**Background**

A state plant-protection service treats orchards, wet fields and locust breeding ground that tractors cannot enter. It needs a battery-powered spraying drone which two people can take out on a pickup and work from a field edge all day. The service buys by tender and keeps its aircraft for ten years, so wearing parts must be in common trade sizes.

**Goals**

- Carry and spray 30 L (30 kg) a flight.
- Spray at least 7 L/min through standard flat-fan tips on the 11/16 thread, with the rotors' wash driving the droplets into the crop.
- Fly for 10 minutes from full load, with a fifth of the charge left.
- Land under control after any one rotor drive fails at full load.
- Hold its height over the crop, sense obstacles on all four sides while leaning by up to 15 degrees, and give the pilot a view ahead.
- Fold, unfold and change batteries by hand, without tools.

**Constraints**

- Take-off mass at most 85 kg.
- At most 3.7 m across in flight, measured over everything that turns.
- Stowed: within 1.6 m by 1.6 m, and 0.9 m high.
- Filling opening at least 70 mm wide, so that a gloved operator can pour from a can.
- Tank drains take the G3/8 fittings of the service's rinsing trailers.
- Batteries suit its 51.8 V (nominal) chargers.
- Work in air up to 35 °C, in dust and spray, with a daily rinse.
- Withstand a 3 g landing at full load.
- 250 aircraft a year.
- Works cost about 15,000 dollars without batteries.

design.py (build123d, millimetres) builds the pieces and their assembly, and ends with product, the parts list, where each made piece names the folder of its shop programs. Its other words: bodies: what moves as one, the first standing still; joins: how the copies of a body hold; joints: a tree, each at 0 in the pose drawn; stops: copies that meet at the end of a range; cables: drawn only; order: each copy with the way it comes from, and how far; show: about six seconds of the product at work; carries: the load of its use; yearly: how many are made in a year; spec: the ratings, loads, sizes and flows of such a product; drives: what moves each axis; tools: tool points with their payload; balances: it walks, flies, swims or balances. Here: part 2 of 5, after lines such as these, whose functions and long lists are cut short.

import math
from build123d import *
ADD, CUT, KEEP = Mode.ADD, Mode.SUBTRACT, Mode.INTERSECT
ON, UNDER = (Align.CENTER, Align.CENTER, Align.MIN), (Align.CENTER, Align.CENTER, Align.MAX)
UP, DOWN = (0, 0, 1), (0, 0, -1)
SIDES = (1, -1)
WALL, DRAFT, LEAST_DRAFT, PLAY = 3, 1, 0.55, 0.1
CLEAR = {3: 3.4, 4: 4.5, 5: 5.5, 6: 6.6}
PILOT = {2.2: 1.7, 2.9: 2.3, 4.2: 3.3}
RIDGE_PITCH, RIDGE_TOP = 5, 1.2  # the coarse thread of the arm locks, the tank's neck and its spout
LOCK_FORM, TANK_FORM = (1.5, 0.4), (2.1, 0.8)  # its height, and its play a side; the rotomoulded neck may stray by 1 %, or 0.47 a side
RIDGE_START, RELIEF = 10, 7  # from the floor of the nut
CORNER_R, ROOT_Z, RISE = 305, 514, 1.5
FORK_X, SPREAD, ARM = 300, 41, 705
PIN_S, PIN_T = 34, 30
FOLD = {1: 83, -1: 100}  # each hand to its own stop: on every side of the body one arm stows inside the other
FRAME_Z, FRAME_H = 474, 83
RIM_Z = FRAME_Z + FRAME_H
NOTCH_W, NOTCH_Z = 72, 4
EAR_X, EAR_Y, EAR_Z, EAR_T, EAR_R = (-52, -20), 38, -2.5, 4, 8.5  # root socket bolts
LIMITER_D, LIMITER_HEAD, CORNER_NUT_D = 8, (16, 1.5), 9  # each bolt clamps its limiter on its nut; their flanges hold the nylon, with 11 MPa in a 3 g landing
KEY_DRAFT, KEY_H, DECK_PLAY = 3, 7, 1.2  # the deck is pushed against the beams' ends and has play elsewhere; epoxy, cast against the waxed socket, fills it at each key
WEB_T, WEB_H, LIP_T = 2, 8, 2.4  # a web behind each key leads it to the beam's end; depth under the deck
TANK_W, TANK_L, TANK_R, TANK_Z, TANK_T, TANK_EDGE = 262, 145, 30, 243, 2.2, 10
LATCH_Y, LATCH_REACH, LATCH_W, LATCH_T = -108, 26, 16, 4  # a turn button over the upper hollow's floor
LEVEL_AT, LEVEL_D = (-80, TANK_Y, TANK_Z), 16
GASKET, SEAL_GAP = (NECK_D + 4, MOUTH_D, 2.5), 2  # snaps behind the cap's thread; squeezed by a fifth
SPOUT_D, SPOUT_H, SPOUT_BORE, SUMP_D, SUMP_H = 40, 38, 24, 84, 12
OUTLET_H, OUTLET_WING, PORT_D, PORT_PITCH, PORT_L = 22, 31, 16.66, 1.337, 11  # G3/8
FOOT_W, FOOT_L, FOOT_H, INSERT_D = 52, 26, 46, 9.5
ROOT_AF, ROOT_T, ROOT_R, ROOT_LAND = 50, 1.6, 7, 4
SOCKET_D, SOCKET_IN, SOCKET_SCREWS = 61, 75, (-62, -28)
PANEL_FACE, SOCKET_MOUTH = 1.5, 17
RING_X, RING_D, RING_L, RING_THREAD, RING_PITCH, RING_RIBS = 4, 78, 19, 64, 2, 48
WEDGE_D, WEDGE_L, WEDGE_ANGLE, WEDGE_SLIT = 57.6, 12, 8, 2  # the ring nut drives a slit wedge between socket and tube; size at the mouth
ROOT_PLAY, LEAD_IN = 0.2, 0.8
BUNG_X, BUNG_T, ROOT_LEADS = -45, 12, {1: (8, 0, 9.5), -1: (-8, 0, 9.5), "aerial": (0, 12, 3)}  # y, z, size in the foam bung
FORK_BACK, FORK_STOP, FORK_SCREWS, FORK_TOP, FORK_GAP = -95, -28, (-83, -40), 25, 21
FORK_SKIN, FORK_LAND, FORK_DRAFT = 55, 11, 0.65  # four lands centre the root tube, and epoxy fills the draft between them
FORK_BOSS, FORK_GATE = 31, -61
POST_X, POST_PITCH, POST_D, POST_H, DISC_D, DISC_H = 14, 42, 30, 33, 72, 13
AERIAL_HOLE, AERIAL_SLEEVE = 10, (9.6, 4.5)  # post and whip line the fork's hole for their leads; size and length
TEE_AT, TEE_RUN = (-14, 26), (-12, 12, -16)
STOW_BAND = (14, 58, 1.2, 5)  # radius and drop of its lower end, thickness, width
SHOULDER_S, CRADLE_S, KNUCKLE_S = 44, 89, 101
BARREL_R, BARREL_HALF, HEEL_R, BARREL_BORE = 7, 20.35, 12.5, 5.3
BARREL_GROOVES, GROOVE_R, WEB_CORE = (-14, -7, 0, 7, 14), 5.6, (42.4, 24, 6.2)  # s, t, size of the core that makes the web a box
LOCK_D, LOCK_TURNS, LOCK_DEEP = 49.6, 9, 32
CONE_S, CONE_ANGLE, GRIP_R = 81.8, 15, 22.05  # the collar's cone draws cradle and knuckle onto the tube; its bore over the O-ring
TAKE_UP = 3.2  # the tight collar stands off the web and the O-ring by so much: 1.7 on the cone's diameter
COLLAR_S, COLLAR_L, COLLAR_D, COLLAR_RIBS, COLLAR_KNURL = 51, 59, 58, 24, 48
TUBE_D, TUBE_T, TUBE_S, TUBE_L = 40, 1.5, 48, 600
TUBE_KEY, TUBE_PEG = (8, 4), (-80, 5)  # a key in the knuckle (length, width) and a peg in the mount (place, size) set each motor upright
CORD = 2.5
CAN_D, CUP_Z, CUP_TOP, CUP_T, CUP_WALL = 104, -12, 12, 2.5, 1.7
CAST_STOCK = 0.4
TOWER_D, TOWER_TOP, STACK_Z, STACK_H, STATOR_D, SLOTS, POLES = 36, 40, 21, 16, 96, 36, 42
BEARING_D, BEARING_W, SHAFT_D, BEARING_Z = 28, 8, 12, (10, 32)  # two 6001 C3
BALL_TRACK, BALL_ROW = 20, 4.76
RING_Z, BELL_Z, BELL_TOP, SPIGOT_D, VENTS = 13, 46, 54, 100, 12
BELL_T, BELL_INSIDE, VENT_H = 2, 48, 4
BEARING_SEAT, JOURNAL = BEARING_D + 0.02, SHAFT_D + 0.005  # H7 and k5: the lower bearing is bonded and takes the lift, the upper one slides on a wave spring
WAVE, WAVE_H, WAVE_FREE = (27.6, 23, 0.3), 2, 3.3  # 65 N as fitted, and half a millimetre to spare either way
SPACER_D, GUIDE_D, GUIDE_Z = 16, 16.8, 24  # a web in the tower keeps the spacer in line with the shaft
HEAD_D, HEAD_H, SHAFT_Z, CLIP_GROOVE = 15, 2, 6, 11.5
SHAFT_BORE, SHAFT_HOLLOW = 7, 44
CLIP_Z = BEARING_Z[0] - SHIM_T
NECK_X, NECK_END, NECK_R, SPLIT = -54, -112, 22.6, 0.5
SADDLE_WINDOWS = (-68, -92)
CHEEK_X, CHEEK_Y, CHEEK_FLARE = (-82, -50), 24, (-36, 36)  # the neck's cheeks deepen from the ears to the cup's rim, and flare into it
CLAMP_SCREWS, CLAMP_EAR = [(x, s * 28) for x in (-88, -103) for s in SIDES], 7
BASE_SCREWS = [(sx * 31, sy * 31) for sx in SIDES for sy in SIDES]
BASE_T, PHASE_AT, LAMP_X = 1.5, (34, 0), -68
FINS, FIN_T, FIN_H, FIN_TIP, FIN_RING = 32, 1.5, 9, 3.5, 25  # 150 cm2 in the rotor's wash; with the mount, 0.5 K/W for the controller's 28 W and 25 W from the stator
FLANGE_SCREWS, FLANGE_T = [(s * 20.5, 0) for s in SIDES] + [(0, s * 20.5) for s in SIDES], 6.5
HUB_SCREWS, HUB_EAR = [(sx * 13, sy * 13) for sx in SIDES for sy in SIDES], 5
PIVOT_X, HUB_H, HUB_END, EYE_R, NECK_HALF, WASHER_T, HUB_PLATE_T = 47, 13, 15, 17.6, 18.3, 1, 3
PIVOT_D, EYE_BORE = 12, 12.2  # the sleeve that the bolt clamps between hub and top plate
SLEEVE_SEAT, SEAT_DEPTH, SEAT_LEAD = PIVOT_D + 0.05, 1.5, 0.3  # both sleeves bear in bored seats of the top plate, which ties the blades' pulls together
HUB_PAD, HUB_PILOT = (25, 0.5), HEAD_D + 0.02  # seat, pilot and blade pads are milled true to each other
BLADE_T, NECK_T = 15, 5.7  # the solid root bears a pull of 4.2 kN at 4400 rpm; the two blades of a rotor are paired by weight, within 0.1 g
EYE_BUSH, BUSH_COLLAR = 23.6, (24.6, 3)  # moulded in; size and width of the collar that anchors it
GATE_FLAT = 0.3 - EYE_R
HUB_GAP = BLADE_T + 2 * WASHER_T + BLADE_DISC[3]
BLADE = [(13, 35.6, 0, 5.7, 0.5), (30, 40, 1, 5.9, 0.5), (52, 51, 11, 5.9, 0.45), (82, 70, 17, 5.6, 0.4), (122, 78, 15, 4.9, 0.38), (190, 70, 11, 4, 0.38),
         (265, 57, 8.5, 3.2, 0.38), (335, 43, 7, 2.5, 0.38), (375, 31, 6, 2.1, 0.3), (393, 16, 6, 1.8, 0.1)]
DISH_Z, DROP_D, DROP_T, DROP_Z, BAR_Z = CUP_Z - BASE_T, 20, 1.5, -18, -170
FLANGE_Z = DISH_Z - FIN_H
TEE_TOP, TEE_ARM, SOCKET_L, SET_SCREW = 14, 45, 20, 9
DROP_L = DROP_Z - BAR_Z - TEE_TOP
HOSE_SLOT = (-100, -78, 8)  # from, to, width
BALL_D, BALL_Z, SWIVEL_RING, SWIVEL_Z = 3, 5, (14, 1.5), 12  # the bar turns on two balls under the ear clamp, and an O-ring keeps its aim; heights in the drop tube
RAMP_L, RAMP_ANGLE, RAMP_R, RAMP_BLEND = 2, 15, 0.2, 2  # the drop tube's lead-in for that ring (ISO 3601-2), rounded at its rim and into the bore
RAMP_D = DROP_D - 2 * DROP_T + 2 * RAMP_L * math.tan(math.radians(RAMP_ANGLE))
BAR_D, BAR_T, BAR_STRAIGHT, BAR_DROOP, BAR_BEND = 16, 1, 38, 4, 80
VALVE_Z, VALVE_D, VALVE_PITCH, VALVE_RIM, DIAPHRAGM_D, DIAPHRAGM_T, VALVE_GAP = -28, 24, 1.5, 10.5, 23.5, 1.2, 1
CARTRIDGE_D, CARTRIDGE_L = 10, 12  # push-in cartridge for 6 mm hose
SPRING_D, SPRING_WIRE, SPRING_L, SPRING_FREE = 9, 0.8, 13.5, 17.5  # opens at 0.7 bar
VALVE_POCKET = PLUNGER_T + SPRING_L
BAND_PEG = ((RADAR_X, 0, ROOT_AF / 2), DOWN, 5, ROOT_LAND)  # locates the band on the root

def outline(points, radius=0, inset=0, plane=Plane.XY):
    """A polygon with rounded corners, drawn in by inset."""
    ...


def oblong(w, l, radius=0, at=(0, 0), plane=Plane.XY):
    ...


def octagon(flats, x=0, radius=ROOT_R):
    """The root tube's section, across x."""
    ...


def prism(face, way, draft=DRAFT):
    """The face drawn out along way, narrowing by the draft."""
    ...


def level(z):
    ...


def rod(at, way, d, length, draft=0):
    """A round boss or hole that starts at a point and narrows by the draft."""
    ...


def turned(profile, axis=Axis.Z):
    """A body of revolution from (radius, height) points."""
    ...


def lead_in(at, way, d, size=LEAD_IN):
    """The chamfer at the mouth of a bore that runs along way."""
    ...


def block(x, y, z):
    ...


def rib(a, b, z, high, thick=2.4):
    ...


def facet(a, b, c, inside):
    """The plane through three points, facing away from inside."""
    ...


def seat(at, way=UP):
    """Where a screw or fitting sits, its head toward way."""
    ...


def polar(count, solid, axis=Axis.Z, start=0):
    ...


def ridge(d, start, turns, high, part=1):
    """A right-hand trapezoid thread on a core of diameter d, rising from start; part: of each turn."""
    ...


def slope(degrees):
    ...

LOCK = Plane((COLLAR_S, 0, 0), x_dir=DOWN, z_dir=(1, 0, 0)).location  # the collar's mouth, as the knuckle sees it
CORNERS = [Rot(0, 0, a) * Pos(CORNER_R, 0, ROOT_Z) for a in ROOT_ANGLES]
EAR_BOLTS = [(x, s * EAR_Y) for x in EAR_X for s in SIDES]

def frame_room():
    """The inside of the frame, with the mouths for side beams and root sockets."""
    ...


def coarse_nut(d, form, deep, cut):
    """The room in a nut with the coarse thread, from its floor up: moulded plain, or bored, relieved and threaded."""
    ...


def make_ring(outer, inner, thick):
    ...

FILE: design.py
def make_outlet(cut=True):
    """z = 0 on the strainer's rim; the G3/8 port is below."""
    r = SPOUT_D / 2 + 2.4
    with BuildPart() as outlet:
        add(turned([(0, OUTLET_H), (r + 3.4, OUTLET_H), (r + 3, -2), (r + 2, -3), (12.2, -3), (12, -PORT_L), (0, -PORT_L)]))
        add(polar(2, rib((r + 2, 0), (OUTLET_WING, 0), OUTLET_H, -14, 4)))
        add(rod((0, 0, -PORT_L), UP, PORT_D, PORT_L + 1) if cut else rod((0, 0, -PORT_L), UP, PORT_D - 2.2, PORT_L + 1, 0.6), mode=CUT)
        for room in coarse_nut(SPOUT_D, TANK_FORM, OUTLET_H, cut):
            add(room, mode=CUT)
    return outlet.part


def make_strainer():
    r = SPOUT_BORE / 2 + 0.03
    with BuildPart() as strainer:
        add(turned([(9.5, 0), (19.5, 0), (19.5, GASKET[2]), (r, GASKET[2]), (r, 5.5), (11, 7), (10, 34), (0, 34), (0, 33), (9, 33)]))
        add(polar(6, block((8, 12), (-1.5, 1.5), (8, 30))), mode=CUT)  # mesh windows
    return strainer.part


def make_push_fitting():
    with BuildPart() as fitting:  # G3/8 to 12 mm hose
        add(turned([(4.5, -8), (7.5, -8), (8.33, -7.2), (8.33, 0), (9.9, 0), (9.9, 22.4), (9.3, 23), (6.1, 23), (6.1, 3), (4.5, 3)]))
        with BuildSketch():
            RegularPolygon(10, 6, major_radius=False)
            Circle(7, mode=CUT)
        extrude(amount=8)
    return fitting.part


def make_return_bush():
    with BuildPart() as bush:  # it locks behind the wall, and the fitting's stem swells it
        add(turned([(4, -5), (5.8, -5), (7, -TANK_T - 0.2), (6.2, -TANK_T - 0.2), (6.2, 0), (9, 0), (9, 2), (4, 2)]))
    return bush.part


def make_return_fitting():
    with BuildPart() as fitting:  # 8 mm push-in
        add(turned([(3, -7.5), (3.7, -7.5), (4.6, -5), (4.03, -5), (4.03, 2), (9, 2), (9, 5), (7, 5), (7, 16), (8, 16), (8, 18), (4.1, 18), (4.1, 3), (3, 3)]))
    return fitting.part


def make_level_switch():
    r = LEVEL_D / 2
    with BuildPart() as switch:  # a float on a stem, in a 2 mm rubber bush that is squeezed by a tenth and locks behind the wall; the float is drawn fast
        add(turned([(0, -18), (4, -18), (6, -15), (6, -4), (r + 3, -4), (r + 3, 0), (r + 0.2, 0), (r + 0.2, TANK_T + 0.2), (r + 1, TANK_T + 0.2), (r - 0.2, 6), (3, 6), (3, 12), (r - 0.5, 12), (r - 0.5, 26), (3, 26), (3, 34), (0, 34)]))
    return switch.part


def latch_face():
    with BuildSketch(mode=Mode.PRIVATE) as flat:
        with Locations((0, (LATCH_W / 2 - LATCH_REACH) / 2)):
            SlotOverall(LATCH_REACH + LATCH_W / 2, LATCH_W, rotation=90)
        Circle(CLEAR[5] / 2, mode=CUT)
    return flat.face()


def make_tank_latch():
    """Turned across, it lets the tank lift out; the knob clamps it on its post."""
    with BuildPart() as latch:
        extrude(latch_face(), LATCH_T, dir=UP)
    return latch.part


def make_latch_insert():
    with BuildPart() as insert:
        Cylinder(3, 8, align=UNDER)
        Hole(2.5)
    return insert.part


def make_star_knob():
    with BuildPart() as knob:  # DIN 6336
        add([rod((0, 0, 8), UP, 25, 8), rod((0, 0, 0), UP, 12, 8), turned([(0, -10), (2, -10), (2.5, -9.5), (2.5, 0), (0, 0)])])
        add(polar(7, rod((14, 0, 8), UP, 7.5, 8)), mode=CUT)
    return knob.part


def make_tank_foot():
    with BuildPart() as foot:
        add(prism(oblong(FOOT_W, FOOT_L, 6, plane=level(-FOOT_H)), (0, 0, FOOT_H)))
        add(prism(oblong(FOOT_W - 3.6, FOOT_L - 3.6, 4.2, plane=level(-FOOT_H)), (0, 0, FOOT_H - 4)), mode=CUT)
        Hole(CLEAR[5] / 2)
        Hole(6.7, 0.8)  # squeezes the well nut's flange by a fifth
    return foot.part


def make_foot_insert():
    with BuildPart() as insert:  # closed well nut as it sits: flange squeezed, body swollen behind the wall
        r = INSERT_D / 2
        add(turned([(2.7, -0.8), (6.35, -0.8), (6.35, 0), (r + 0.1, 0), (r + 0.1, TANK_T), (r + 1.2, TANK_T), (r + 1.2, 4.5), (r, 6.5), (r, 12), (0, 12), (0, 10), (2.5, 10), (2.5, 2), (2.7, 2)]))
    return insert.part


# ---------------------------------------------------------------- roots and forks

def root_bore(mouth, floor):
    """A socket for the root tube: ROOT_PLAY wider at its floor, opening by a quarter of a degree."""
    grow = abs(mouth - floor) * slope(0.26)
    return prism(octagon(ROOT_AF + ROOT_PLAY + 2 * grow, mouth, ROOT_R + grow), (floor - mouth, 0, 0), 0.26)


def wedge_cone(start):
    """The wedge's outside and its seat, from a place in the socket to the mouth."""
    return rod((SOCKET_MOUTH, 0, 0), (-1, 0, 0), WEDGE_D, SOCKET_MOUTH - start, WEDGE_ANGLE)


def root_holes():
    top = [((x, 0, ROOT_AF / 2), DOWN) for x in (*SOCKET_SCREWS, *(FORK_X + x for x in FORK_SCREWS))]
    return top + [((FORK_X + x, s * ROOT_AF / 2, 0), (0, -s, 0)) for x in FORK_SCREWS for s in SIDES]


def root_hollow(x=0, grow=0):
    """The inside of the root tube: lands give the screws their thread."""
    wall, top = ROOT_AF / 2 - ROOT_T + 0.5 + grow, ROOT_AF / 2 - ROOT_LAND + grow
    land = outline([(grow - 5, wall), (grow - 4, top), (4 - grow, top), (5 - grow, wall)], plane=Plane.YZ.offset(x))
    return (octagon(ROOT_AF - 2 * (ROOT_T - grow), x, ROOT_R - ROOT_T + grow) - [land.rotate(Axis.X, a) for a in (-90, 0, 90)]).face()


def make_root_tube():
    length = SOCKET_IN + FORK_X + FORK_STOP
    with BuildPart() as tube:
        extrude(octagon(ROOT_AF, -SOCKET_IN), length, dir=(1, 0, 0))
        extrude(root_hollow(-SOCKET_IN), length, dir=(1, 0, 0), mode=CUT)
        add([rod(at, way, 4, ROOT_LAND) for at, way in root_holes()] + [rod(*BAND_PEG)], mode=CUT)
    return tube.part


SOCKET_FEET = [tuple((Rot(0, RISE, 0) * Pos(x, y, EAR_Z + EAR_T)).position)[:2] for x, y in EAR_BOLTS]


def socket_bolt_holes():
    """They open by the root's rise, so each upright limiter bears on one side all along."""
    return [rod((x, y, 3), DOWN, LIMITER_D + PLAY, 42, -RISE) for x, y in SOCKET_FEET]


def socket_panel():
    """It closes the frame's notch, flush with the rim."""
    top, low, x = RIM_Z - ROOT_Z, FRAME_Z + NOTCH_Z - ROOT_Z + 0.4, PANEL_FACE - 2.25
    half = lambda z: NOTCH_W / 2 - 0.3 - (top - z) * slope(DRAFT)
    with BuildPart() as panel:
        for z in (top, low):
            loft([oblong(4.5, 2 * half(0), at=(x, 0)), oblong(3.6, 2 * min(half(z), half(0) - 0.5), at=(x, 0), plane=level(z))], ruled=True)
        split(bisect_by=Plane((x - 1.85, 0, top - WEB_H), z_dir=(1, 0, -slope(KEY_DRAFT + RISE))))  # the deck's shims lift off this taper
    return panel.part


def make_root_socket():
    mouth, back, r, relief = SOCKET_MOUTH, -SOCKET_IN - 2.5, RING_THREAD / 2, SOCKET_D / 2
    with BuildPart() as socket:
        add(turned([(0, back), (relief - 2, back), (relief, back + 2), (relief, RING_X), (r, RING_X + 1.5), (r, mouth - 1.5), (relief, mouth), (0, mouth)], Axis.X))
        add([prism(oblong(SOCKET_IN, 6, at=(-SOCKET_IN / 2 - 4, s * 31.8), plane=level(t * 15)), (0, 0, -t * 15)) for s in SIDES for t in SIDES], mode=CUT)  # flats keep the wall even
        add(socket_panel())
        with Locations(Rot(0, RISE, 0)):
            add(prism(oblong(EAR_X[1] - EAR_X[0] + 2 * EAR_R, 2 * (EAR_Y + EAR_R), EAR_R - 0.5, (sum(EAR_X) / 2, 0), level(EAR_Z)), (0, 0, EAR_T), 0))
        with BuildPart(mode=Mode.PRIVATE) as feet:
            add([rod((x, y, 0), DOWN, 15, 40, 0.6) for x, y in SOCKET_FEET] + [rib(SOCKET_FEET[a], SOCKET_FEET[b], 0, -40, 3.4) for a, b in ((0, 1), (2, 3), (0, 2), (1, 3))])
            split(bisect_by=Plane(Rot(0, RISE, 0) * Pos(0, 0, FRAME_Z + WALL - ROOT_Z)))
        add([feet.part] + [rib((0, y), (-18, y), 0, RIM_Z - ROOT_Z - 0.3, 3.2) for y in (-26, -13, 0, 13, 26)])
        add(socket_bolt_holes(), mode=CUT)
        add([rod((x, 0, SOCKET_D / 2 - 2), UP, 10, FORK_BOSS - SOCKET_D / 2 + 2) for x in SOCKET_SCREWS])
        add([root_bore(mouth, -SOCKET_IN), wedge_cone(RING_X)], mode=CUT)
        extrude(octagon(ROOT_AF - 2 * ROOT_T, back, ROOT_R - ROOT_T), WALL, dir=(1, 0, 0), mode=CUT)
        add([rod((x, 0, FORK_BOSS), DOWN, CLEAR[4], 8) for x in SOCKET_SCREWS], mode=CUT)
    return socket.part


def make_root_seal():
    """Sealant behind the socket's panel, as the corner sees it."""
    low, top, half = FRAME_Z + WALL - ROOT_Z, RIM_Z - ROOT_Z, NOTCH_W / 2
    with BuildPart() as bead:
        add(block((-7, -1), (-half - 3, half + 3), (low, top)))
        add([block((-7, 0), (3.5 - half, half - 3.5), (low + 4, top)), Rot(0, -RISE, 0) * socket_panel()], mode=CUT)
        add(CORNERS[0].inverse() * Pos(0, 0, FRAME_Z) * frame_room(), mode=KEEP)
    return bead.part


def make_root_wedge():
    nose = RING_X + RING_L - WALL
    with BuildPart() as wedge:
        add([wedge_cone(nose - WEDGE_L), rod((SOCKET_MOUTH, 0, 0), (1, 0, 0), WEDGE_D, nose - SOCKET_MOUTH, -WEDGE_ANGLE)])
        extrude(octagon(ROOT_AF), nose, dir=(1, 0, 0), mode=CUT)
        add([prism(octagon(ROOT_AF + LEAD_IN, nose, ROOT_R + LEAD_IN / 2), (-LEAD_IN / 2, 0, 0), 45), block((0, nose), (-WEDGE_SLIT / 2, WEDGE_SLIT / 2), (-WEDGE_D, 0))], mode=CUT)
    return wedge.part


def bung_face():
    """Larger than the tube's hollow; each lead is pushed in through a slit."""
    with BuildSketch(mode=Mode.PRIVATE) as flat:
        add(Plane.YZ.location.inverse() * root_hollow(grow=0.6))
        for y, z, d in ROOT_LEADS.values():
            with Locations((y, z)):
                Circle(d / 2, mode=CUT)
                Rectangle(0.5, ROOT_AF, align=(Align.CENTER, Align.MIN if z else Align.MAX), mode=CUT)
    return flat.face()


def make_root_bung():
    with BuildPart() as bung:
        extrude(bung_face(), BUNG_T, dir=UP)
    return bung.part


def make_ring_nut():
    r, out, lip = RING_THREAD / 2, RING_D / 2 - 3.2, RING_L - WALL
    with BuildPart() as nut:
        add(turned([(r, 1), (r + 1, 0), (out, 0), (out - 0.3, RING_L - 1.5), (out - 1.8, RING_L), (26.9, RING_L), (26.9, lip), (r, lip)]))
        add(polar(RING_RIBS, rib((out - 1.5, 0), (RING_D / 2, 0), 0, lip, 2.8)))
    return nut.part


def fork_core(side=1):
    """The hollow between the fork's top and bottom plates, drawn out to one side."""
    nose = SHOULDER_S * math.cos(math.radians(SPREAD))
    with BuildPart() as core:
        for y, grow in ((0, 0), (side * 60, 0.55)):
            with BuildSketch(Plane.XZ.offset(-y)):
                with Locations((nose, 0)):
                    Ellipse(12.5 + grow, FORK_GAP + grow)
                    Rectangle(nose - 1 + grow, 2 * (FORK_GAP + grow), align=(Align.MAX, Align.CENTER))
        loft(ruled=True)
    return core.part


def fork_bore():
    """The root tube's socket, with a land on each flat that a screw or the load bears on."""
    length = FORK_STOP - FORK_BACK
    grow = length * slope(FORK_DRAFT) + 0.1
    with BuildPart() as lanes:
        add([block((FORK_BACK, FORK_STOP), (-a, a), (-b, b)) for a, b in ((FORK_LAND / 2, ROOT_AF), (ROOT_AF, FORK_LAND / 2))])
        add(root_bore(FORK_BACK, FORK_STOP), mode=CUT)
    with BuildPart() as bore:
        add(prism(octagon(ROOT_AF + ROOT_PLAY + 2 * grow, FORK_BACK, ROOT_R + grow), (length, 0, 0), FORK_DRAFT))
        add(lanes.part, mode=CUT)
    return bore.part


def fork_throat():
    return prism(octagon(ROOT_AF - 2 * ROOT_T, FORK_STOP - 1, ROOT_R - ROOT_T), (2.5 - FORK_STOP, 0, 0), 1.5)


def fork_lead_in():
    return prism(octagon(ROOT_AF + 3, FORK_BACK, ROOT_R + 1.5), (1.5, 0, 0), 45)


def fork_holes():
    """(at, way, size, depth), and True for a thread."""
    screws = [((x, -FORK_BOSS * way[1], -FORK_BOSS * way[2]), way, CLEAR[4], 7) for x in FORK_SCREWS for way in (DOWN, (0, 1, 0), (0, -1, 0))]
    pins = [((PIN.X, s * PIN.Y, FORK_TOP), DOWN, 5.1, 2 * FORK_TOP) for s in SIDES]
    posts = [((POST_X, y, s * FORK_TOP), (0, 0, -s), d, FORK_TOP - FORK_GAP + 0.5, bool(y)) for s in SIDES for y, d in ((0, AERIAL_HOLE), (POST_PITCH / 2, 3), (-POST_PITCH / 2, 3))]
    return screws + pins + posts + [((TEE_AT[0], s * TEE_AT[1], -FORK_TOP), UP, 3, FORK_TOP - FORK_GAP + 0.5, True) for s in SIDES]


def cone_at(s):
    """(radius, s) on the lock's cone."""
    return LOCK_D / 2 - (s - CONE_S) * slope(CONE_ANGLE), s


LOCK_START = (LOCK_DEEP - RIDGE_START) % RIDGE_PITCH
PIN = (Rot(0, 0, SPREAD) * Pos(PIN_S, PIN_T)).position
STOP_AT = 225  # the heading of the heel's face, from the root's axis, when the inner arm is folded


def fold_stop(side):
    """A column between the lugs, which the heel meets: it bears 50 N at the motor."""
    face = Rot(0, 0, STOP_AT - FOLD[-1] + FOLD[side]) * Pos(1, 0)
    near, far = (PIN + face.position * reach for reach in (BARREL_R + 0.6, HEEL_R + 1))
    return prism(outline([(x, side * y) for x, y in ((near.X, near.Y), (far.X, far.Y), (-8.4, 22), (-8.4, 8), (0.9, 8), (0.9, 22))], plane=level(-FORK_GAP - 1)), (0, 0, 2 * FORK_GAP + 2), 0)


def make_fork(drilled=True):
    stub = lambda s, t: tuple((Rot(0, 0, SPREAD) * Pos(s, t)).position)[:2]
    plan = [(-30, 14), (-30, 27), (PIN.X - 5, PIN.Y + 8), stub(SHOULDER_S, PIN_T + 6), stub(SHOULDER_S, -32)]
    nose, r, round_off = stub(SHOULDER_S, 0)[0], LOCK_D / 2, (FORK_SKIN - ROOT_AF) / 2
    with BuildPart() as hub:
        with BuildSketch(Plane.XZ):
            with Locations((nose, 0)):
                Ellipse(16.4, FORK_TOP)
                Rectangle(nose + 30, 2 * FORK_TOP, align=(Align.MAX, Align.CENTER))
        extrude(amount=60, both=True)
        extrude(outline(plan[1:] + [(x, -y) for x, y in plan[:0:-1]]), 30, both=True, mode=KEEP)
        for s in SIDES:  # between the lugs
            add(prism(oblong(60, 2 * FORK_GAP + 1.1, at=(-20, 0), plane=Plane.XZ.offset(-s * 60)), (0, -s * 60, 0), 0.53), mode=CUT)
        add(prism(octagon(ROOT_AF + 1.8, -30, ROOT_R + 0.9), (31, 0, 0), 1.5))
    with BuildPart() as fork:
        add(hub.part)
        extrude(octagon(FORK_SKIN, FORK_BACK, ROOT_R + round_off), FORK_STOP + 2.5 - FORK_BACK, dir=(1, 0, 0))
        for x in (FORK_BACK, -84, -72, -61, -50, -41):  # grid of ribs
            extrude(octagon(FORK_SKIN + 3, x, ROOT_R + round_off + 1.5), 1.6, dir=(1, 0, 0))
        add([block((FORK_BACK, -30), (-y, y), (z - 0.8, z + 0.8)) for y, z in ((29, 0), (29, 9), (29, -9), (22.8, 18), (22.8, -18))])
        add([block((FORK_BACK, -30), (-6, 6), (0, 29)), rod((FORK_GATE, 0, FORK_BOSS), DOWN, 9, 3)])
        add([rod(at, way, 10, 4) for at, way, *_ in fork_holes()[:6]])
        for s in SIDES:
            with BuildPart(mode=Mode.PRIVATE) as cradle:  # it lies on the tube itself, and flares into the fork
                add(turned([(TUBE_D / 2, SHOULDER_S - 1), (r + 1.4, SHOULDER_S - 1), (r + 1.4, SHOULDER_S + 0.5), (r, COLLAR_S - TAKE_UP), cone_at(CONE_S), cone_at(CRADLE_S), (TUBE_D / 2, CRADLE_S)], Axis.X))
                split(bisect_by=Plane((0, 0, 0), z_dir=(0, s, 0)), keep=Keep.BOTTOM)
            add([cradle.part.rotate(Axis.Z, s * SPREAD), fold_stop(s)])
            add([Rot(0, 0, s * SPREAD) * Rot(90 + 90 * s, 0, 0) * LOCK * turn for turn in ridge(LOCK_D, LOCK_START - RIDGE_PITCH / 2, 6, LOCK_FORM[0], 0.5)])
        add([fork_bore(), fork_lead_in(), fork_throat(), fork_core(1), fork_core(-1)], mode=CUT)
        for pocket in ([(-24, 13), (-11, 13), (-11, 19.5), (-24, 19.5)], [(-9, 13), (3, 13), (3, 19.5), (-9, 19.5)], [(-7, 22), (3, 22), (3, 29), (-7, 29)], [(-7, 31.5), (2, 31.5), (-3, 43), (-7, 40)],
                       [(5, 29), (27, 29), (17, 43), (11, 35.5), (5, 35.5)]):
            add([prism(outline([(x, s * y) for x, y in pocket], 1, plane=level(t * (FORK_TOP + 1))), (0, 0, -2.4 * t), 3) for s in SIDES for t in SIDES], mode=CUT)
        if drilled:
            add([rod(*hole[:4]) for hole in fork_holes()], mode=CUT)
    return fork.part

def knuckle_grooves(reach):
    """Between the ribs on the barrel's back and on the heel; the web is left whole."""
    with BuildSketch(mode=Mode.PRIVATE) as lane:
        add(outline([(reach, PIN_T - 4), (PIN_S + 9, PIN_T - 4), (PIN_S + 9, PIN_T + HEEL_R + 2), (reach, PIN_T + HEEL_R + 2)]))
        with Locations((PIN_S + 10, PIN_T)):
            SlotCenterToCenter(20, 2 * GROOVE_R, mode=CUT)
    return [prism(level(z - 1) * lane.face(), (0, 0, 2), 0) for z in BARREL_GROOVES]


def lead_way(length=18):
    """Out of the tube's end, past the web."""
    return rod((TUBE_S, 0, 0), (-1, 0, 0), 33, length, -2)


def knuckle_mouth():
    return TUBE_D + PLAY + 2 * (KNUCKLE_S - TUBE_S) * slope(0.26)


def make_knuckle(drilled=True):
    """Half a shell beside the fork's cradle, and a whole ring beyond it. With the collar run back, the arm hangs on the box web."""
    r, mouth, (key_l, key_w), face = LOCK_D / 2, knuckle_mouth(), TUBE_KEY, COLLAR_S - TAKE_UP
    heel = Pos(PIN_S, PIN_T) * Rot(0, 0, STOP_AT - FOLD[-1] - SPREAD) * outline([(4, 0), (HEEL_R, 0), (HEEL_R + 0.5, -4.5), (2, -8)])
    web = outline([(PIN_S - 1, PIN_T - 5), (SHOULDER_S - 4, 17), (SHOULDER_S - 1, 7), (face, 7), (face, r + 1.5), (PIN_S + 3, PIN_T + 6.5)], 1)
    with BuildPart() as knuckle:
        add(turned([(0, SHOULDER_S + 0.2), (r, SHOULDER_S + 0.2), cone_at(CONE_S), cone_at(CRADLE_S + 2), (GRIP_R - 0.35, KNUCKLE_S), (0, KNUCKLE_S)], Axis.X))
        add([LOCK * turn for turn in ridge(LOCK_D, LOCK_START, 5, LOCK_FORM[0], 0.5)])
        for way in (UP, DOWN):
            add(prism(outline([(PIN_S, 0.25), (CRADLE_S + 0.7, 0.25), (CRADLE_S + 0.7, -LOCK_D), (PIN_S, -LOCK_D)]), Vector(way) * LOCK_D, -DRAFT), mode=CUT)
            add([rod((PIN_S, PIN_T, 0), way, 2 * BARREL_R, BARREL_HALF, DRAFT), prism(web, Vector(way) * (BARREL_HALF - 0.2)), prism(heel, Vector(way) * (BARREL_HALF - 0.2), LEAST_DRAFT)])
        add(knuckle_grooves(PIN_S - 9), mode=CUT)
        add([rod((KNUCKLE_S, 0, 0), (-1, 0, 0), mouth, KNUCKLE_S - TUBE_S, 0.26), lead_in((KNUCKLE_S, 0, 0), (-1, 0, 0), mouth - 0.1, 0.45), lead_way()], mode=CUT)
        add(prism(oblong(3, key_w, at=(TUBE_D / 2 - 0.3, 0), plane=Plane.YZ.offset(TUBE_S)), (key_l, 0, 0), 0.5))
        for s in SIDES:
            add(rod((PIN_S, PIN_T, s * FORK_GAP), (0, 0, -s), BARREL_BORE if drilled else 4.9, FORK_GAP, 0 if drilled else 1.3), mode=CUT)
            add(rod((*WEB_CORE[:2], s * FORK_GAP), (0, 0, -s), WEB_CORE[2], FORK_GAP, 1.5), mode=CUT)
    return knuckle.part


def make_collar(cut=True):
    out, lip = COLLAR_D / 2, COLLAR_L - WALL
    cone = [(r, s - COLLAR_S) for r, s in map(cone_at, (CRADLE_S - 0.5, COLLAR_S + LOCK_DEEP))]
    with BuildPart() as collar:
        add(turned([(0, 0), (out, 0), (out - 0.5, 46), (out - 1.6, 47), (out - 1.8, COLLAR_L - 3), (out - 4, COLLAR_L), (TUBE_D / 2 + 0.4, COLLAR_L), (TUBE_D / 2 + 0.4, lip),
                    (GRIP_R - 0.05, lip), (GRIP_R, KNUCKLE_S + CORD / 2 - COLLAR_S), *cone, (0, LOCK_DEEP)]))
        add(polar(COLLAR_RIBS, rib((out - 1.5, 0), (out + 1.2, 0), 0, 44, 3.6)) + polar(COLLAR_KNURL, rib((out - 2.5, 0), (out - 0.8, 0), 46, COLLAR_L - 50, 1.8)))
        for room in coarse_nut(LOCK_D, LOCK_FORM, LOCK_DEEP, cut):
            add(Pos(0, 0, LOCK_DEEP) * room.rotate(Axis.X, 180), mode=CUT)
    return collar.part


def make_o_ring(bore, cord):
    with BuildPart() as ring:
        Torus((bore + cord) / 2, cord / 2)
    return ring.part


def make_stow_band():
    """It hangs on the tube in flight; stowed, it is stretched round the blades and the facing arm."""
    low, drop, thick, wide = STOW_BAND
    with BuildPart() as band:
        for grow, mode in ((thick, ADD), (0, CUT)):
            r, small = TUBE_D / 2 + grow, low + grow
            lean = math.asin((r - small) / drop)
            with BuildSketch(Plane.YZ):
                Circle(r)
                with Locations((0, -drop)):
                    Circle(small)
                side = [(u * math.cos(lean), z - u * math.sin(lean)) for u, z in ((small, -drop), (r, 0))]
                Polygon(*side, *[(-u, z) for u, z in side[::-1]], align=None)
            extrude(amount=wide / 2, both=True, mode=mode)
    return band.part


def make_tube(d, wall, length):
    return make_ring(d, d - 2 * wall, length)


def make_arm_tube():
    """Notched and drilled on both sides, so that it goes in either way up."""
    (key_l, key_w), (peg_x, peg_d) = TUBE_KEY, TUBE_PEG
    with BuildPart() as tube:
        add(rod((TUBE_S, 0, 0), (1, 0, 0), TUBE_D, TUBE_L))
        add([rod((TUBE_S, 0, 0), (1, 0, 0), TUBE_D - 2 * TUBE_T, TUBE_L), rod((ARM + peg_x, 0, -TUBE_D), UP, peg_d + PLAY, 2 * TUBE_D)], mode=CUT)
        extrude(oblong(2 * key_l + 4, key_w + PLAY, 2, (TUBE_S, 0), Plane.XZ), TUBE_D, both=True, mode=CUT)
    return tube.part


def make_disc_spring(outer, inner, thick, high):
    """As fitted, with its rim on z = 0."""
    with BuildPart() as disc:
        add(turned([(outer / 2, 0), (outer / 2, thick), (inner / 2, high), (inner / 2, high - thick)]))
    return disc.part


def make_tie(section, reach):
    """A cable tie round a tube, with the loop under it that carries the hose."""
    with BuildPart() as tie:
        extrude(section(2.6), 2.4, both=True)
        add([rod((-2.4, 0, -reach - 6.5), (1, 0, 0), 11.6, 4.8), block((-3.8, 3.8), (-4, 4), (-reach - 2.4, -reach))])
        extrude(section(0), 4, both=True, mode=CUT)
        add(rod((-4, 0, -reach - 6.5), (1, 0, 0), 9, 8), mode=CUT)
    return tie.part


def make_arm_tie():
    return make_tie(lambda grow: Plane.YZ * Face(Wire.make_circle((TUBE_D + grow) / 2)), TUBE_D / 2)


def make_root_tie():
    return make_tie(lambda grow: octagon(ROOT_AF + grow, 0, ROOT_R + grow / 2), ROOT_AF / 2)


def make_post(d, high):
    """A hollow post on the fork's top plate."""
    with BuildPart() as post:
        extrude(oblong(16, POST_PITCH + 10, 7), WALL, dir=UP)
        Cylinder(d / 2, high, align=ON)
        add(rod((0, 0, 0), UP, d - 5, high - 2.5), mode=CUT)
        add([rod((0, s * POST_PITCH / 2, 0), UP, 3.2, WALL) for s in SIDES], mode=CUT)
    return post.part


def make_disc_post():
    with BuildPart() as post:
        add([make_post(POST_D, POST_H), rod((0, 0, 0), UP, POST_D - 4, 1.5), rod((0, 0, 0), DOWN, *AERIAL_SLEEVE)])
        Hole(3.5)
        extrude(oblong(13, 16, 1.5, (0, POST_H / 2 + 2), Plane.YZ), POST_D, both=True, mode=CUT)
    return post.part


def make_fork_plug():
    with BuildPart() as plug:
        add(make_post(20, 22))
        add(rod((0, 0, 21), UP, 8, 9))
    return plug.part


def make_disc_aerial():
    with BuildPart() as disc:
        r = DISC_D / 2
        add(turned([(0, 0), (r - 12, 0), (r, 3), (r, DISC_H - 3), (r - 2, DISC_H - 1.5), (r - 16, DISC_H), (r - 16, DISC_H - 0.5), (r - 17, DISC_H - 0.5), (r - 17, DISC_H), (0, DISC_H)]))
        add(block((-r - 1, -r + 1.5), (-5, 5), (4, DISC_H)), mode=CUT)  # status light
    return disc.part


def make_whip_aerial():
    with BuildPart() as whip:
        extrude(oblong(16, POST_PITCH + 10, 7), WALL, dir=DOWN)
        add([rod((0, 0, 0), UP, *AERIAL_SLEEVE), rod((0, 0, 0), DOWN, 13, 34), rod((4, 0, -27), (-1, 0, 0), 12, 90), rod((-85, 0, -27), (-1, 0, 0), 11, 130, 1.2)])
        add([rod((0, s * POST_PITCH / 2, 0), DOWN, 3.2, WALL) for s in SIDES] + [rod((0, 0, 0), UP, 4, AERIAL_SLEEVE[1])], mode=CUT)
    return whip.part


def make_hose_tee():
    """8 mm push-in tee, hung by its eye at the origin; its run lies along x and its branch along -y."""
    with BuildPart() as tee:
        extrude(oblong(9, 22, 4, (0, 6)), WALL, dir=DOWN)
        add(block((-4, 3.5), (9, 15.5), (-11.5, -1)))
        for way, neck in (((1, 0, 0), 6), ((-1, 0, 0), 6), ((0, -1, 0), 5.6)):
            with Locations(seat(TEE_RUN, way)):
                add(turned([(0, 0), (neck, 0), (neck, 8), (7.5, 9), (7.5, 21), (5, 21), (5, 23), (7.5, 23), (7.5, 25), (0, 25)]))
        add([rod(Vector(TEE_RUN) - Vector(25, 0, 0), (1, 0, 0), 8.2, 50), rod(TEE_RUN, (0, -1, 0), 8.1, 25), rod((0, 0, 0), DOWN, 3.2, WALL)], mode=CUT)
    return tee.part


# ---------------------------------------------------------------- rotor drive

def saddle(side):
    """Half of the clamp round the arm tube, with its ears: side 1 lies above the tube's axis."""
    way = Vector(0, 0, side)
    ears = oblong(26, 2 * CLAMP_SCREWS[0][1] + 10, 5, ((CLAMP_SCREWS[0][0] + CLAMP_SCREWS[2][0]) / 2, 0), level(side * SPLIT))
    with BuildPart() as half:
        add(rod((NECK_END, 0, 0), (1, 0, 0), 2 * NECK_R, -NECK_END))
        add(prism(oblong(NECK_X - NECK_END, 60, at=((NECK_X + NECK_END) / 2, 0), plane=level(side * SPLIT)), way * 30, 2), mode=KEEP)
        add(prism(ears, way * (CLAMP_EAR - SPLIT), 3))
    return half.part


def cheek_room(gap=0):
    """All that lies under the neck's cheeks, seen from the side."""
    (start, end), far = CHEEK_X, NECK_END - 30
    low = CUP_Z - (SPLIT - CUP_Z)
    return prism(outline([(far, SPLIT - gap), (start, SPLIT - gap), (2 * end - start, low - gap), (far, low - gap)], plane=Plane.XZ.offset(-36)), (0, -72, 0), 0)


def mount_passage():
    """The tube's seat."""
    end, deep = TUBE_S + TUBE_L - ARM + 0.8, SPLIT - CUP_Z + 2
    with BuildPart() as way:
        add(rod((NECK_END - 2, 0, 0), (1, 0, 0), TUBE_D, end - NECK_END + 2))
        add(prism(oblong(end - NECK_END + 6, 60, at=((end + NECK_END - 6) / 2, 0), plane=level(-SPLIT)), (0, 0, 30), 2), mode=KEEP)
    return way.part


def neck_hollow():
    """Between the cheeks: the tube comes in from below, and the lead runs on under the roof into the cup."""
    low, roof = CUP_Z - 2, CUP_TOP - CUP_T - 1.5
    wide = TUBE_D + 0.1 + 2 * (SPLIT - low) * slope(2)
    with BuildPart() as hollow:
        add(prism(oblong(50, wide, at=(-63, 0), plane=level(low)), (0, 0, SPLIT - low), 2))
        add(prism(oblong(30, wide - 0.3, 4, (-45, 0), level(low)), (0, 0, roof - low), 2))
        fillet(hollow.edges().group_by(Axis.Z)[-1], 2.5)
    return hollow.part


def make_mount(machined=True):
    r, deck = CAN_D / 2, CUP_TOP - CUP_T
    stock = 0 if machined else CAST_STOCK
    seat_r, tower_r, lean = BEARING_SEAT / 2 - stock, TOWER_D / 2 + stock, 0 if machined else 0.3
    low, high, rim = BEARING_Z[0] + BEARING_W - stock, BEARING_Z[1] - WAVE_H + stock, CUP_Z - CAST_STOCK
    cheek = [(CHEEK_X[0] - 2, CHEEK_Y), (NECK_X, CHEEK_Y), CHEEK_FLARE]
    with BuildPart() as neck:
        add(prism(outline(cheek + [(x, -y) for x, y in cheek[::-1]], plane=level(rim)), (0, 0, CUP_TOP - 1 - rim), 2))
        split(bisect_by=facet((CHEEK_X[0] - 2, 0, CLAMP_EAR - 1), (NECK_X, 0, CUP_TOP - 1), (NECK_X, 1, CUP_TOP - 1), (0, 0, 0)), keep=Keep.BOTTOM)
        add([cheek_room(), rod((0, 0, rim), UP, CAN_D - 2, CUP_TOP - rim, 1)], mode=CUT)
    with BuildPart() as mount:
        add(turned([(r, rim), (r - 0.5, CUP_TOP - 1), (r - 1.5, CUP_TOP), (20.5, CUP_TOP), (20.2, STACK_Z + stock), (tower_r + lean, STACK_Z + stock), (tower_r, TOWER_TOP - 0.5), (tower_r - 0.5, TOWER_TOP),
                    (seat_r + 0.5, TOWER_TOP), (seat_r, TOWER_TOP - 0.5), (seat_r - lean, high), (12.2, high), (12, GUIDE_Z + 2), (GUIDE_D / 2 + 0.6, GUIDE_Z + 1.8), (GUIDE_D / 2, GUIDE_Z), (12.4, GUIDE_Z),
                    (12.8, low), (seat_r - lean, low), (seat_r, deck + 0.5), (seat_r + 0.5, deck), (r - CUP_WALL - 2.2, deck), (r - CUP_WALL - 0.8, deck - 1.4), (r - CUP_WALL, rim)]))
        add([saddle(1), neck.part])
        for x, y in BASE_SCREWS:
            add([rod((x, y, deck + 1), DOWN, 8, deck + 1 - rim, 2), rib((x * 1.05, y * 1.05), (x * 1.16, y * 1.16), deck + 1, CUP_Z - deck + 1, 2.6)])
        for s in SIDES:  # the cheeks run on under the deck, over the controller
            with BuildPart(mode=Mode.PRIVATE) as gusset:
                add(rib((-46.5, s * 22), (-11, s * 14), deck + 1, CUP_Z + 1 - deck, 3.2))
                split(bisect_by=facet((-46, 0, CUP_Z + 2), (-11, 0, deck - 0.5), (-11, 1, deck - 0.5), (-46, 0, deck)), keep=Keep.BOTTOM)
            add(gusset.part)
        add([mount_passage(), neck_hollow(), rod((*PHASE_AT, CUP_TOP), DOWN, 9, CUP_T)], mode=CUT)
        add([prism(oblong(9, 20, 3, (x, 0), level(16)), (0, 0, 8), -3) for x in SADDLE_WINDOWS], mode=CUT)
        add([rod((x, y, SPLIT), UP, CLEAR[4] + 0.3, CLAMP_EAR, 1) for x, y in CLAMP_SCREWS], mode=CUT)
        add(rod((TUBE_PEG[0], 0, TUBE_D / 2 + 0.5), DOWN, TUBE_PEG[1] + 0.02, 3.5, DRAFT))
        if machined:  # the milled rim is the datum of both seats, and takes the base plate's heat through paste
            split(bisect_by=level(CUP_Z))
            add([rod((x, y, CUP_Z), UP, 3, 10) for x, y in BASE_SCREWS] + [rod((x, y, CUP_Z), UP, 2.5, 13) for x, y in BASE_SCREWS], mode=CUT)
    return mount.part


def make_clamp_cap(tapped=True):
    with BuildPart() as cap:
        add(saddle(-1))
        add(cheek_room(2 * SPLIT), mode=KEEP)
        add(prism(oblong(24, 22, 4, (LAMP_X, 0), level(-17)), (0, 0, 17 - NECK_R - 0.5), 3))
        add(mount_passage().mirror(Plane.XY), mode=CUT)
        if tapped:
            add([rod((x, y, -SPLIT), DOWN, 4, CLAMP_EAR) for x, y in CLAMP_SCREWS], mode=CUT)
    return cap.part


def make_lamp():
    with BuildPart() as lamp:
        extrude(oblong(22, 40, 5), 9, dir=DOWN)
        fillet(lamp.edges().group_by(Axis.Z)[0], 4)
    return lamp.part


def make_base_plate(tapped=True):
    """The controller's heat sink; z = 0 on the fins' roots."""
    r = CAN_D / 2 - 0.5
    with BuildPart() as fin:
        add(prism(oblong(r - FIN_RING, FIN_T, at=((r + FIN_RING) / 2 - 1, 0)), (0, 0, -FIN_H), 1.5))
        split(bisect_by=facet((FIN_RING, 0, 0.5 - FIN_H), (r, 0, -FIN_TIP), (r, 1, -FIN_TIP), (r, 0, 0)), keep=Keep.BOTTOM)
    with BuildPart() as plate:
        Cylinder(r, BASE_T, align=ON)
        add(polar(FINS, fin.part, start=180 / FINS) + [turned([(FIN_RING, 0), (FIN_RING - 0.3, -FIN_H), (FIN_RING - 1.4, -FIN_H), (FIN_RING - 1.9, 0)])])
        add([boss for x, y in FLANGE_SCREWS for boss in (rod((x, y, 0), DOWN, 6.6, FIN_H, 2), rib((x, y), (1.17 * x, 1.17 * y), 0, -FIN_H, 5.8))])
        with Locations(*BASE_SCREWS):
            Hole(CLEAR[3] / 2)
        if tapped:
            add([rod((x, y, -FIN_H), UP, d, deep) for x, y in FLANGE_SCREWS for d, deep in ((3, 7.5), (2.5, 8.5))], mode=CUT)
    return plate.part


def make_bearing_outer():
    with BuildPart() as ring:
        add(make_ring(BEARING_D, 17.3, BEARING_W))
        with Locations((0, 0, BEARING_W / 2)):
            Torus(BALL_TRACK / 2, BALL_ROW / 2)
    return ring.part


def make_bearing_inner():
    with BuildPart() as ring:
        add(make_ring(17.1, SHAFT_D, BEARING_W))
        with Locations((0, 0, BEARING_W / 2)):
            Torus(BALL_TRACK / 2, BALL_ROW / 2 + 0.03, mode=CUT)
    return ring.part


def make_wave_spring():
    """As fitted, on z = 0."""
    outer, inner, thick = WAVE
    with BuildPart() as spring:
        with BuildSketch(Plane.XZ):
            with BuildLine():
                for lift in (0, thick):
                    Spline(*[(k * inner / 4, lift + (WAVE_H - thick) * (k % 2 == 0)) for k in range(-3, 4)], tangents=[(1, 0)] * 7)
                for s in SIDES:
                    Line((s * 3 * inner / 4, 0), (s * 3 * inner / 4, thick))
            make_face()
        extrude(amount=outer, both=True)
        add(make_ring(outer, inner, WAVE_H), mode=KEEP)
    return spring.part


def make_speed_controller():
    with BuildPart() as esc:  # potted
        extrude(oblong(62, 52, 8, (6, 0)), 9, dir=UP)
        add([rod((x, -14, 9), UP, 12, 7) for x in (-8, 8, 24)] + [block((-25, -17), (-9, 9), (9, 14))])
    return esc.part


def make_stator():
    r = STATOR_D / 2
    with BuildPart() as stator:
        Cylinder(r, STACK_H, align=ON)
        add(polar(SLOTS, block((r - 3, r + 1), (-0.8, 0.8), (0, STACK_H)), start=180 / SLOTS), mode=CUT)
        add(polar(SLOTS, block((35, r - 2.5), (-2.8, 2.8), (-4, STACK_H + 4))))
        add(polar(6, rod((26.5, 0, 0), UP, 11, STACK_H)), mode=CUT)
        Hole(TOWER_D / 2 + 0.02)
    return stator.part


def make_magnet_ring():
    with BuildPart() as ring:
        add(make_ring(CAN_D, SPIGOT_D + 0.06, BELL_Z - RING_Z))
        add(polar(POLES, block((STATOR_D / 2 + 0.5, SPIGOT_D / 2 + 0.5), (-3, 3), (STACK_Z - RING_Z, STACK_Z - RING_Z + STACK_H))))
    return ring.part


def make_bell_cap(machined=True):
    """Faced on top, then bored and turned from that face. The finished bell is balanced to G6.3 with putty between its fan ribs."""
    r, under = CAN_D / 2, BELL_TOP - BELL_T
    stock, lean = (0, 0) if machined else (CAST_STOCK, 0.3)
    bore, spigot, top = SHAFT_D / 2 - stock, SPIGOT_D / 2 + stock, BELL_TOP + stock
    with BuildPart() as cap:
        add(turned([(bore, top), (r - 3 - stock, top), (r - 0.2, BELL_TOP - 2.8), (r, BELL_Z - stock), (spigot, BELL_Z - stock), (spigot, BELL_Z - 2.5), (spigot - 0.5, BELL_Z - 3), (BELL_INSIDE + 0.4, BELL_Z - 3),
                    (BELL_INSIDE, BELL_TOP - VENT_H), (BELL_INSIDE, under), (26, under), (23, BELL_TOP - WALL),
                    (10.5, BELL_TOP - WALL), (10, TOWER_TOP + 1.5), (8.2, TOWER_TOP + 1), (8.2, TOWER_TOP - stock), (bore - lean + 0.5 * machined, TOWER_TOP - stock), (bore - lean, TOWER_TOP + 0.5)]))
        add([rod((x, y, under), DOWN, 8.6, 9, 2) for x, y in HUB_SCREWS])
        add(polar(VENTS, rib((24, 0), (BELL_INSIDE + 1, 0), under + 0.5, -6, 2), start=180 / VENTS))  # fan ribs
        add(polar(VENTS, prism(oblong(10, 14, 1.6, (r - 3, 0), level(BELL_TOP - VENT_H)), (0, 0, VENT_H + 1), -2)), mode=CUT)
        if machined:
            add([rod((x, y, BELL_TOP), DOWN, 4, 12) for x, y in HUB_SCREWS], mode=CUT)
    return cap.part


def shaft_profile():
    """(radius, z), from the lower end: k5 for the bearings; the bell is pressed up to the head."""
    r, tight, clip = JOURNAL / 2, SHAFT_D / 2 + 0.025, CLIP_Z
    return [(0, SHAFT_Z), (r - 0.9, SHAFT_Z), (r, SHAFT_Z + 0.9), (r, clip - 1.1), (CLIP_GROOVE / 2, clip - 1.1), (CLIP_GROOVE / 2, clip), (r, clip), (r, TOWER_TOP + 0.5), (tight, TOWER_TOP + 1.5),
            (tight, BELL_TOP), (HEAD_D / 2, BELL_TOP), (HEAD_D / 2, BELL_TOP + HEAD_H), (0, BELL_TOP + HEAD_H)]


def make_shaft():
    with BuildPart() as shaft:
        add(turned(shaft_profile()))
        add(rod((0, 0, SHAFT_Z), UP, SHAFT_BORE, SHAFT_HOLLOW), mode=CUT)
    return shaft.part


def make_circlip():
    with BuildPart() as clip:
        with BuildSketch():
            with Locations((0, 0.36)):
                Circle(CLIP_GROOVE / 2 + 1.44)
            with Locations((-3.35, -6.6), (3.35, -6.6)):
                Circle(1.75)
                Circle(0.85, mode=CUT)
            Circle(CLIP_GROOVE / 2, mode=CUT)
            Rectangle(3.3, 12, align=(Align.CENTER, Align.MAX), mode=CUT)
        extrude(amount=1)
    return clip.part


def dog_bone(inset=0, waist=8.5):
    with BuildSketch(mode=Mode.PRIVATE) as flat:
        Rectangle(2 * PIVOT_X, 2 * (waist - inset))
        for s in SIDES:
            with Locations((s * PIVOT_X, 0)):
                Circle(HUB_END - inset)
            with Locations((s * (PIVOT_X - 12.5), 0)):
                Rectangle(25, 2 * (HUB_END - inset))
        fillet(flat.vertices().filter_by_position(Axis.X, 12 - PIVOT_X, PIVOT_X - 12), 2)
    return flat.face()


def make_hub(machined=True):
    post, stock = PIVOT_X - NECK_HALF + 0.1, 0 if machined else CAST_STOCK
    (pad, proud), foot = HUB_PAD, level(-CAST_STOCK)
    high = HUB_H - proud + CAST_STOCK
    with BuildPart() as hub:
        add([prism(foot * dog_bone(), (0, 0, high), 1.5), foot * rod((0, 0, 0), UP, 21, high, 1.5), prism(oblong(35, 35, 4.5, plane=foot), (0, 0, HUB_EAR + CAST_STOCK), 2)])
        for s in SIDES:  # the blades' stops carry the top plate
            add([prism(oblong(4, 26, 1, (s * (post - 2), 0), level(HUB_H - 1)), (0, 0, HUB_GAP + 1 + stock), 1), rod((s * PIVOT_X, 0, HUB_H - 1), UP, pad, 1 + stock)])
            add([prism(oblong(12, 12.6, 2, (s * 17, 0), foot), (0, 0, high - 2.5), 3), prism(oblong(32, 25.5, 9, (s * (PIVOT_X - 5), 0), foot), (0, 0, high - 2.5), 3)], mode=CUT)
            add(rod((s * PIVOT_X, 0, HUB_H - 1), DOWN, 12.6, HUB_H - 1.5, 2))
            add(rod((s * PIVOT_X, 0, 0), UP, 6, HUB_H) if machined else rod((s * PIVOT_X, 0, HUB_H + stock), DOWN, 4.6, HUB_H + stock, 1), mode=CUT)
        add(foot * rod((0, 0, 0), UP, HEAD_D - 2 * CAST_STOCK, high - 2.5, 1), mode=CUT)
        add([foot * rod((x, y, 0), UP, CLEAR[4] + 0.2, HUB_EAR + CAST_STOCK, 1) for x, y in HUB_SCREWS], mode=CUT)
        if machined:
            split(bisect_by=Plane.XY)
            add([rod((0, 0, 0), UP, HUB_PILOT, HEAD_H + 1), lead_in((0, 0, 0), UP, HUB_PILOT, 0.5)], mode=CUT)
    return hub.part


def hub_plate_face():
    with BuildSketch(mode=Mode.PRIVATE) as flat:
        add(dog_bone(2, 9))
        with Locations(*[(s * PIVOT_X, 0) for s in SIDES]):
            Circle(CLEAR[6] / 2, mode=CUT)
        SlotOverall(36, 5, mode=CUT)
    return flat.face()


def make_hub_plate():
    with BuildPart() as plate:
        extrude(hub_plate_face(), HUB_PLATE_T, dir=UP)
        for s in SIDES:
            add([rod((s * PIVOT_X, 0, 0), UP, SLEEVE_SEAT, SEAT_DEPTH), lead_in((s * PIVOT_X, 0, 0), UP, SLEEVE_SEAT, SEAT_LEAD)], mode=CUT)
    return plate.part


def chord_plane(row, hand):
    """x along the chord toward the leading edge, y up."""
    x, _, pitch, _, _ = row
    ahead = Vector(0, hand * math.cos(math.radians(pitch)), math.sin(math.radians(pitch)))
    return Plane((x, 0, 0), x_dir=ahead, z_dir=(hand, 0, 0))


def aerofoil(row):
    _, chord, _, thick, ahead = row
    round_root = max(0, 1 - row[0] / 60)
    points = []
    for k in range(20):
        a = math.pi / 2 + k * math.pi / 10
        full = (1 + 0.35 * (1 - round_root) * math.cos(a)) / 1.04
        rise = math.copysign(abs(math.sin(a)) ** (1 - 0.7 * round_root), math.sin(a))
        points.append((chord * (ahead - 0.5 + math.cos(a) / 2), thick * rise * full * (0.5 + math.copysign(0.12, math.sin(a)) * (1 - round_root))))
    return chord_plane(row, 1) * Face(Wire([Edge.make_spline([(u, v, 0) for u, v in points], periodic=True, parameters=list(range(21)))]))


def bush_profile(bore):
    """(radius, z) of the blade's bush."""
    r, half, (collar, wide) = EYE_BUSH / 2, BLADE_T / 2, BUSH_COLLAR
    return [(bore / 2, -half), (r, -half), (r, -wide / 2), (collar / 2, -wide / 2), (collar / 2, wide / 2), (r, wide / 2 + collar / 2 - r), (r, half), (bore / 2, half)]


def make_blade_bush():
    with BuildPart() as bush:
        add(turned(bush_profile(EYE_BORE)))
    return bush.part


def make_blade(hand=1):
    """hand 1 turns anticlockwise, seen from above."""
    with BuildPart() as blade:
        loft([aerofoil(row) for row in BLADE])
        shoulders = outline([(2, -EYE_R + 1), (9, -NECK_HALF), (13, -NECK_HALF), (28, -15), (28, 15), (13, NECK_HALF), (9, NECK_HALF), (2, EYE_R - 1)])
        with BuildSketch(mode=Mode.PRIVATE) as eye:  # thinner ahead, where it joins the neck
            Circle(EYE_R)
            add(outline([(GATE_FLAT, -20), (3, -20), (15.5, -7), (15.5, 7), (3, 20), (GATE_FLAT, 20)]), mode=KEEP)
        add([prism(face, (0, 0, s * thick / 2)) for face, thick in ((shoulders, NECK_T), (eye.face(), BLADE_T)) for s in SIDES])
        add(turned(bush_profile(0)), mode=CUT)
        if hand < 0:
            mirror(about=Plane.XZ, mode=Mode.REPLACE)
    return blade.part


# ---------------------------------------------------------------- nozzle bar

def make_drop_flange():
    """z = 0 on the ring inside the base plate's fins."""
    r, floor, out = DROP_D / 2 + 0.05, DROP_Z - FLANGE_Z, FIN_RING - 0.5
    with BuildPart() as flange:
        add(turned([(0, floor + 2), (r + 2.2, floor + 2), (r + 2.6, 2.4 - FLANGE_T), (out - 2.2, 2.4 - FLANGE_T), (out - 2, 0), (out, 0), (out - 0.2, -FLANGE_T),
                    (r + 2.8, -FLANGE_T), (r + 2.6, -12), (r + 0.2, -12), (r, floor), (0, floor)]))
        add([rod((x, y, 1 - FLANGE_T), UP, 7, FLANGE_T - 1, 1) for x, y in FLANGE_SCREWS])
        add([rod((x, y, 0), DOWN, CLEAR[3], FLANGE_T) for x, y in FLANGE_SCREWS], mode=CUT)
    return flange.part


def make_drop_tube():
    """z = 0 at the top; the hose comes in at +x."""
    low, high, wide = HOSE_SLOT
    r, bore = DROP_D / 2, DROP_D / 2 - DROP_T
    with BuildPart() as tube:
        with BuildSketch(Plane.XZ) as wall:
            Polygon((bore, 0), (bore, RAMP_L - DROP_L), (RAMP_D / 2, -DROP_L), (r, -DROP_L), (r, 0), align=None)
            fillet(wall.vertices().group_by(Axis.X)[0].sort_by(Axis.Y)[0], RAMP_BLEND)
            fillet(wall.vertices().group_by(Axis.Y)[0].sort_by(Axis.X)[0], RAMP_R)
        revolve(axis=Axis.Z)
        with BuildSketch(Plane.YZ):
            with Locations((0, (low + high) / 2)):
                SlotCenterToCenter(high - low, wide, rotation=90)
        extrude(amount=DROP_D, dir=(1, 0, 0), mode=CUT)
        add(rod((-DROP_D, 0, BALL_Z - DROP_L), (1, 0, 0), BALL_D + PLAY, 2 * DROP_D), mode=CUT)
    return tube.part


def make_ear_clamp():
    with BuildPart() as clamp:
        add([rod((0, 0, 0), UP, DROP_D + 2, 9), block((0, DROP_D / 2 + 4.5), (-3.5, 3.5), (0, 9))])
        add([rod((0, 0, 0), UP, DROP_D, 9), block((0, DROP_D / 2 + 3.5), (-2.5, 2.5), (0, 9))], mode=CUT)
    return clamp.part


def make_ball():
    with BuildPart() as ball:
        Sphere(BALL_D / 2)
    return ball.part


def bar_socket(mouth, way):
    return rod((mouth, 0, 0), (way, 0, 0), BAR_D + 0.3, SOCKET_L, 0.3)


def valve_ring():
    return turned([(4.6, VALVE_Z), (9, VALVE_Z), (8.4, 6), (7.4, 11), (5.3, 11)])


def make_nozzle_tee():
    """The hose comes in from above and down the middle to the seat; the ring round it feeds both sides."""
    spigot, r = DROP_D / 2 - DROP_T - PLAY, VALVE_D / 2
    grooves = ((SWIVEL_Z, SWIVEL_RING[0] / 2 + 0.25, 2.1), (BALL_Z, DROP_D / 2 - BALL_D - PLAY, BALL_D + 0.2))  # height, root, width
    with BuildPart() as tee:
        add(turned([(0, TEE_TOP + 18), (spigot - 1, TEE_TOP + 18), (spigot, TEE_TOP + 17), (spigot, TEE_TOP), (10, TEE_TOP - 0.1), (10, 9), (11.5, 6), (11.5, -10), (13.5, -11), (13.5, -16), (r, -16.5), (r, VALVE_Z + 1),
                    (r - 1, VALVE_Z), (0, VALVE_Z)]))
        add(turned([(0, -TEE_ARM), (10.3, -TEE_ARM), (10.3, -22), (9, -19), (9, 19), (10.3, 22), (10.3, TEE_ARM), (0, TEE_ARM)], Axis.X))
        add([rod((s * (TEE_ARM - SET_SCREW), -8, 0), (0, -1, 0), 7, 5.6, 2) for s in SIDES])
        add([valve_ring()] + [Pos(0, 0, TEE_TOP + z - wide / 2) * make_ring(DROP_D, 2 * root, wide) for z, root, wide in grooves], mode=CUT)
        add([rod((0, 0, TEE_TOP + 18), DOWN, CARTRIDGE_D, CARTRIDGE_L), rod((0, 0, TEE_TOP + 18), DOWN, 6.4, 20, 0.5), rod((0, 0, VALVE_Z), UP, 5.2, TEE_TOP - VALVE_Z, 0.5)], mode=CUT)
        for s in SIDES:
            add([bar_socket(s * TEE_ARM, -s), rod((s * TEE_ARM, 0, 0), (-s, 0, 0), 11.6, TEE_ARM - 6.2, 2), rod((s * (TEE_ARM - SET_SCREW), -14, 0), (0, 1, 0), PILOT[2.9], 8)], mode=CUT)
    return tee.part


def make_cartridge():
    """z = 0 at the mouth of its seat."""
    r = CARTRIDGE_D / 2 + 0.045
    with BuildPart() as cartridge:
        add(turned([(2, -CARTRIDGE_L), (r - 0.5, -CARTRIDGE_L), (r, 1 - CARTRIDGE_L), (r, 0), (4, 0), (4, 1.5), (5, 1.5), (5, 2.5), (3.1, 2.5), (3.1, 1 - CARTRIDGE_L), (2, 1 - CARTRIDGE_L)]))
    return cartridge.part


def make_valve_cap():
    """z = 0 under the diaphragm's rim."""
    r, deep = VALVE_D / 2, -VALVE_POCKET
    with BuildPart() as cap:
        add(turned([(0.75, deep), (SPRING_D / 2 + 0.5, deep), (SPRING_D / 2 + 0.8, -2), (9, -0.8), (9, 0), (r, 0), (r, VALVE_RIM - 1), (r + 1, VALVE_RIM), (r + 2.4, VALVE_RIM), (r + 2.1, -2.5), (9, -4), (8.6, deep - 2.5), (2.5, deep - 2.5), (2.2, deep - 6), (0.75, deep - 6)]))
        add(polar(8, rib((r + 1.5, 0), (r + 3.2, 0), VALVE_RIM, -12, 2.2), start=22.5))
        add(polar(2, rib((7.5, 0), (14, 0), -2.4, deep, 3)))
    return cap.part
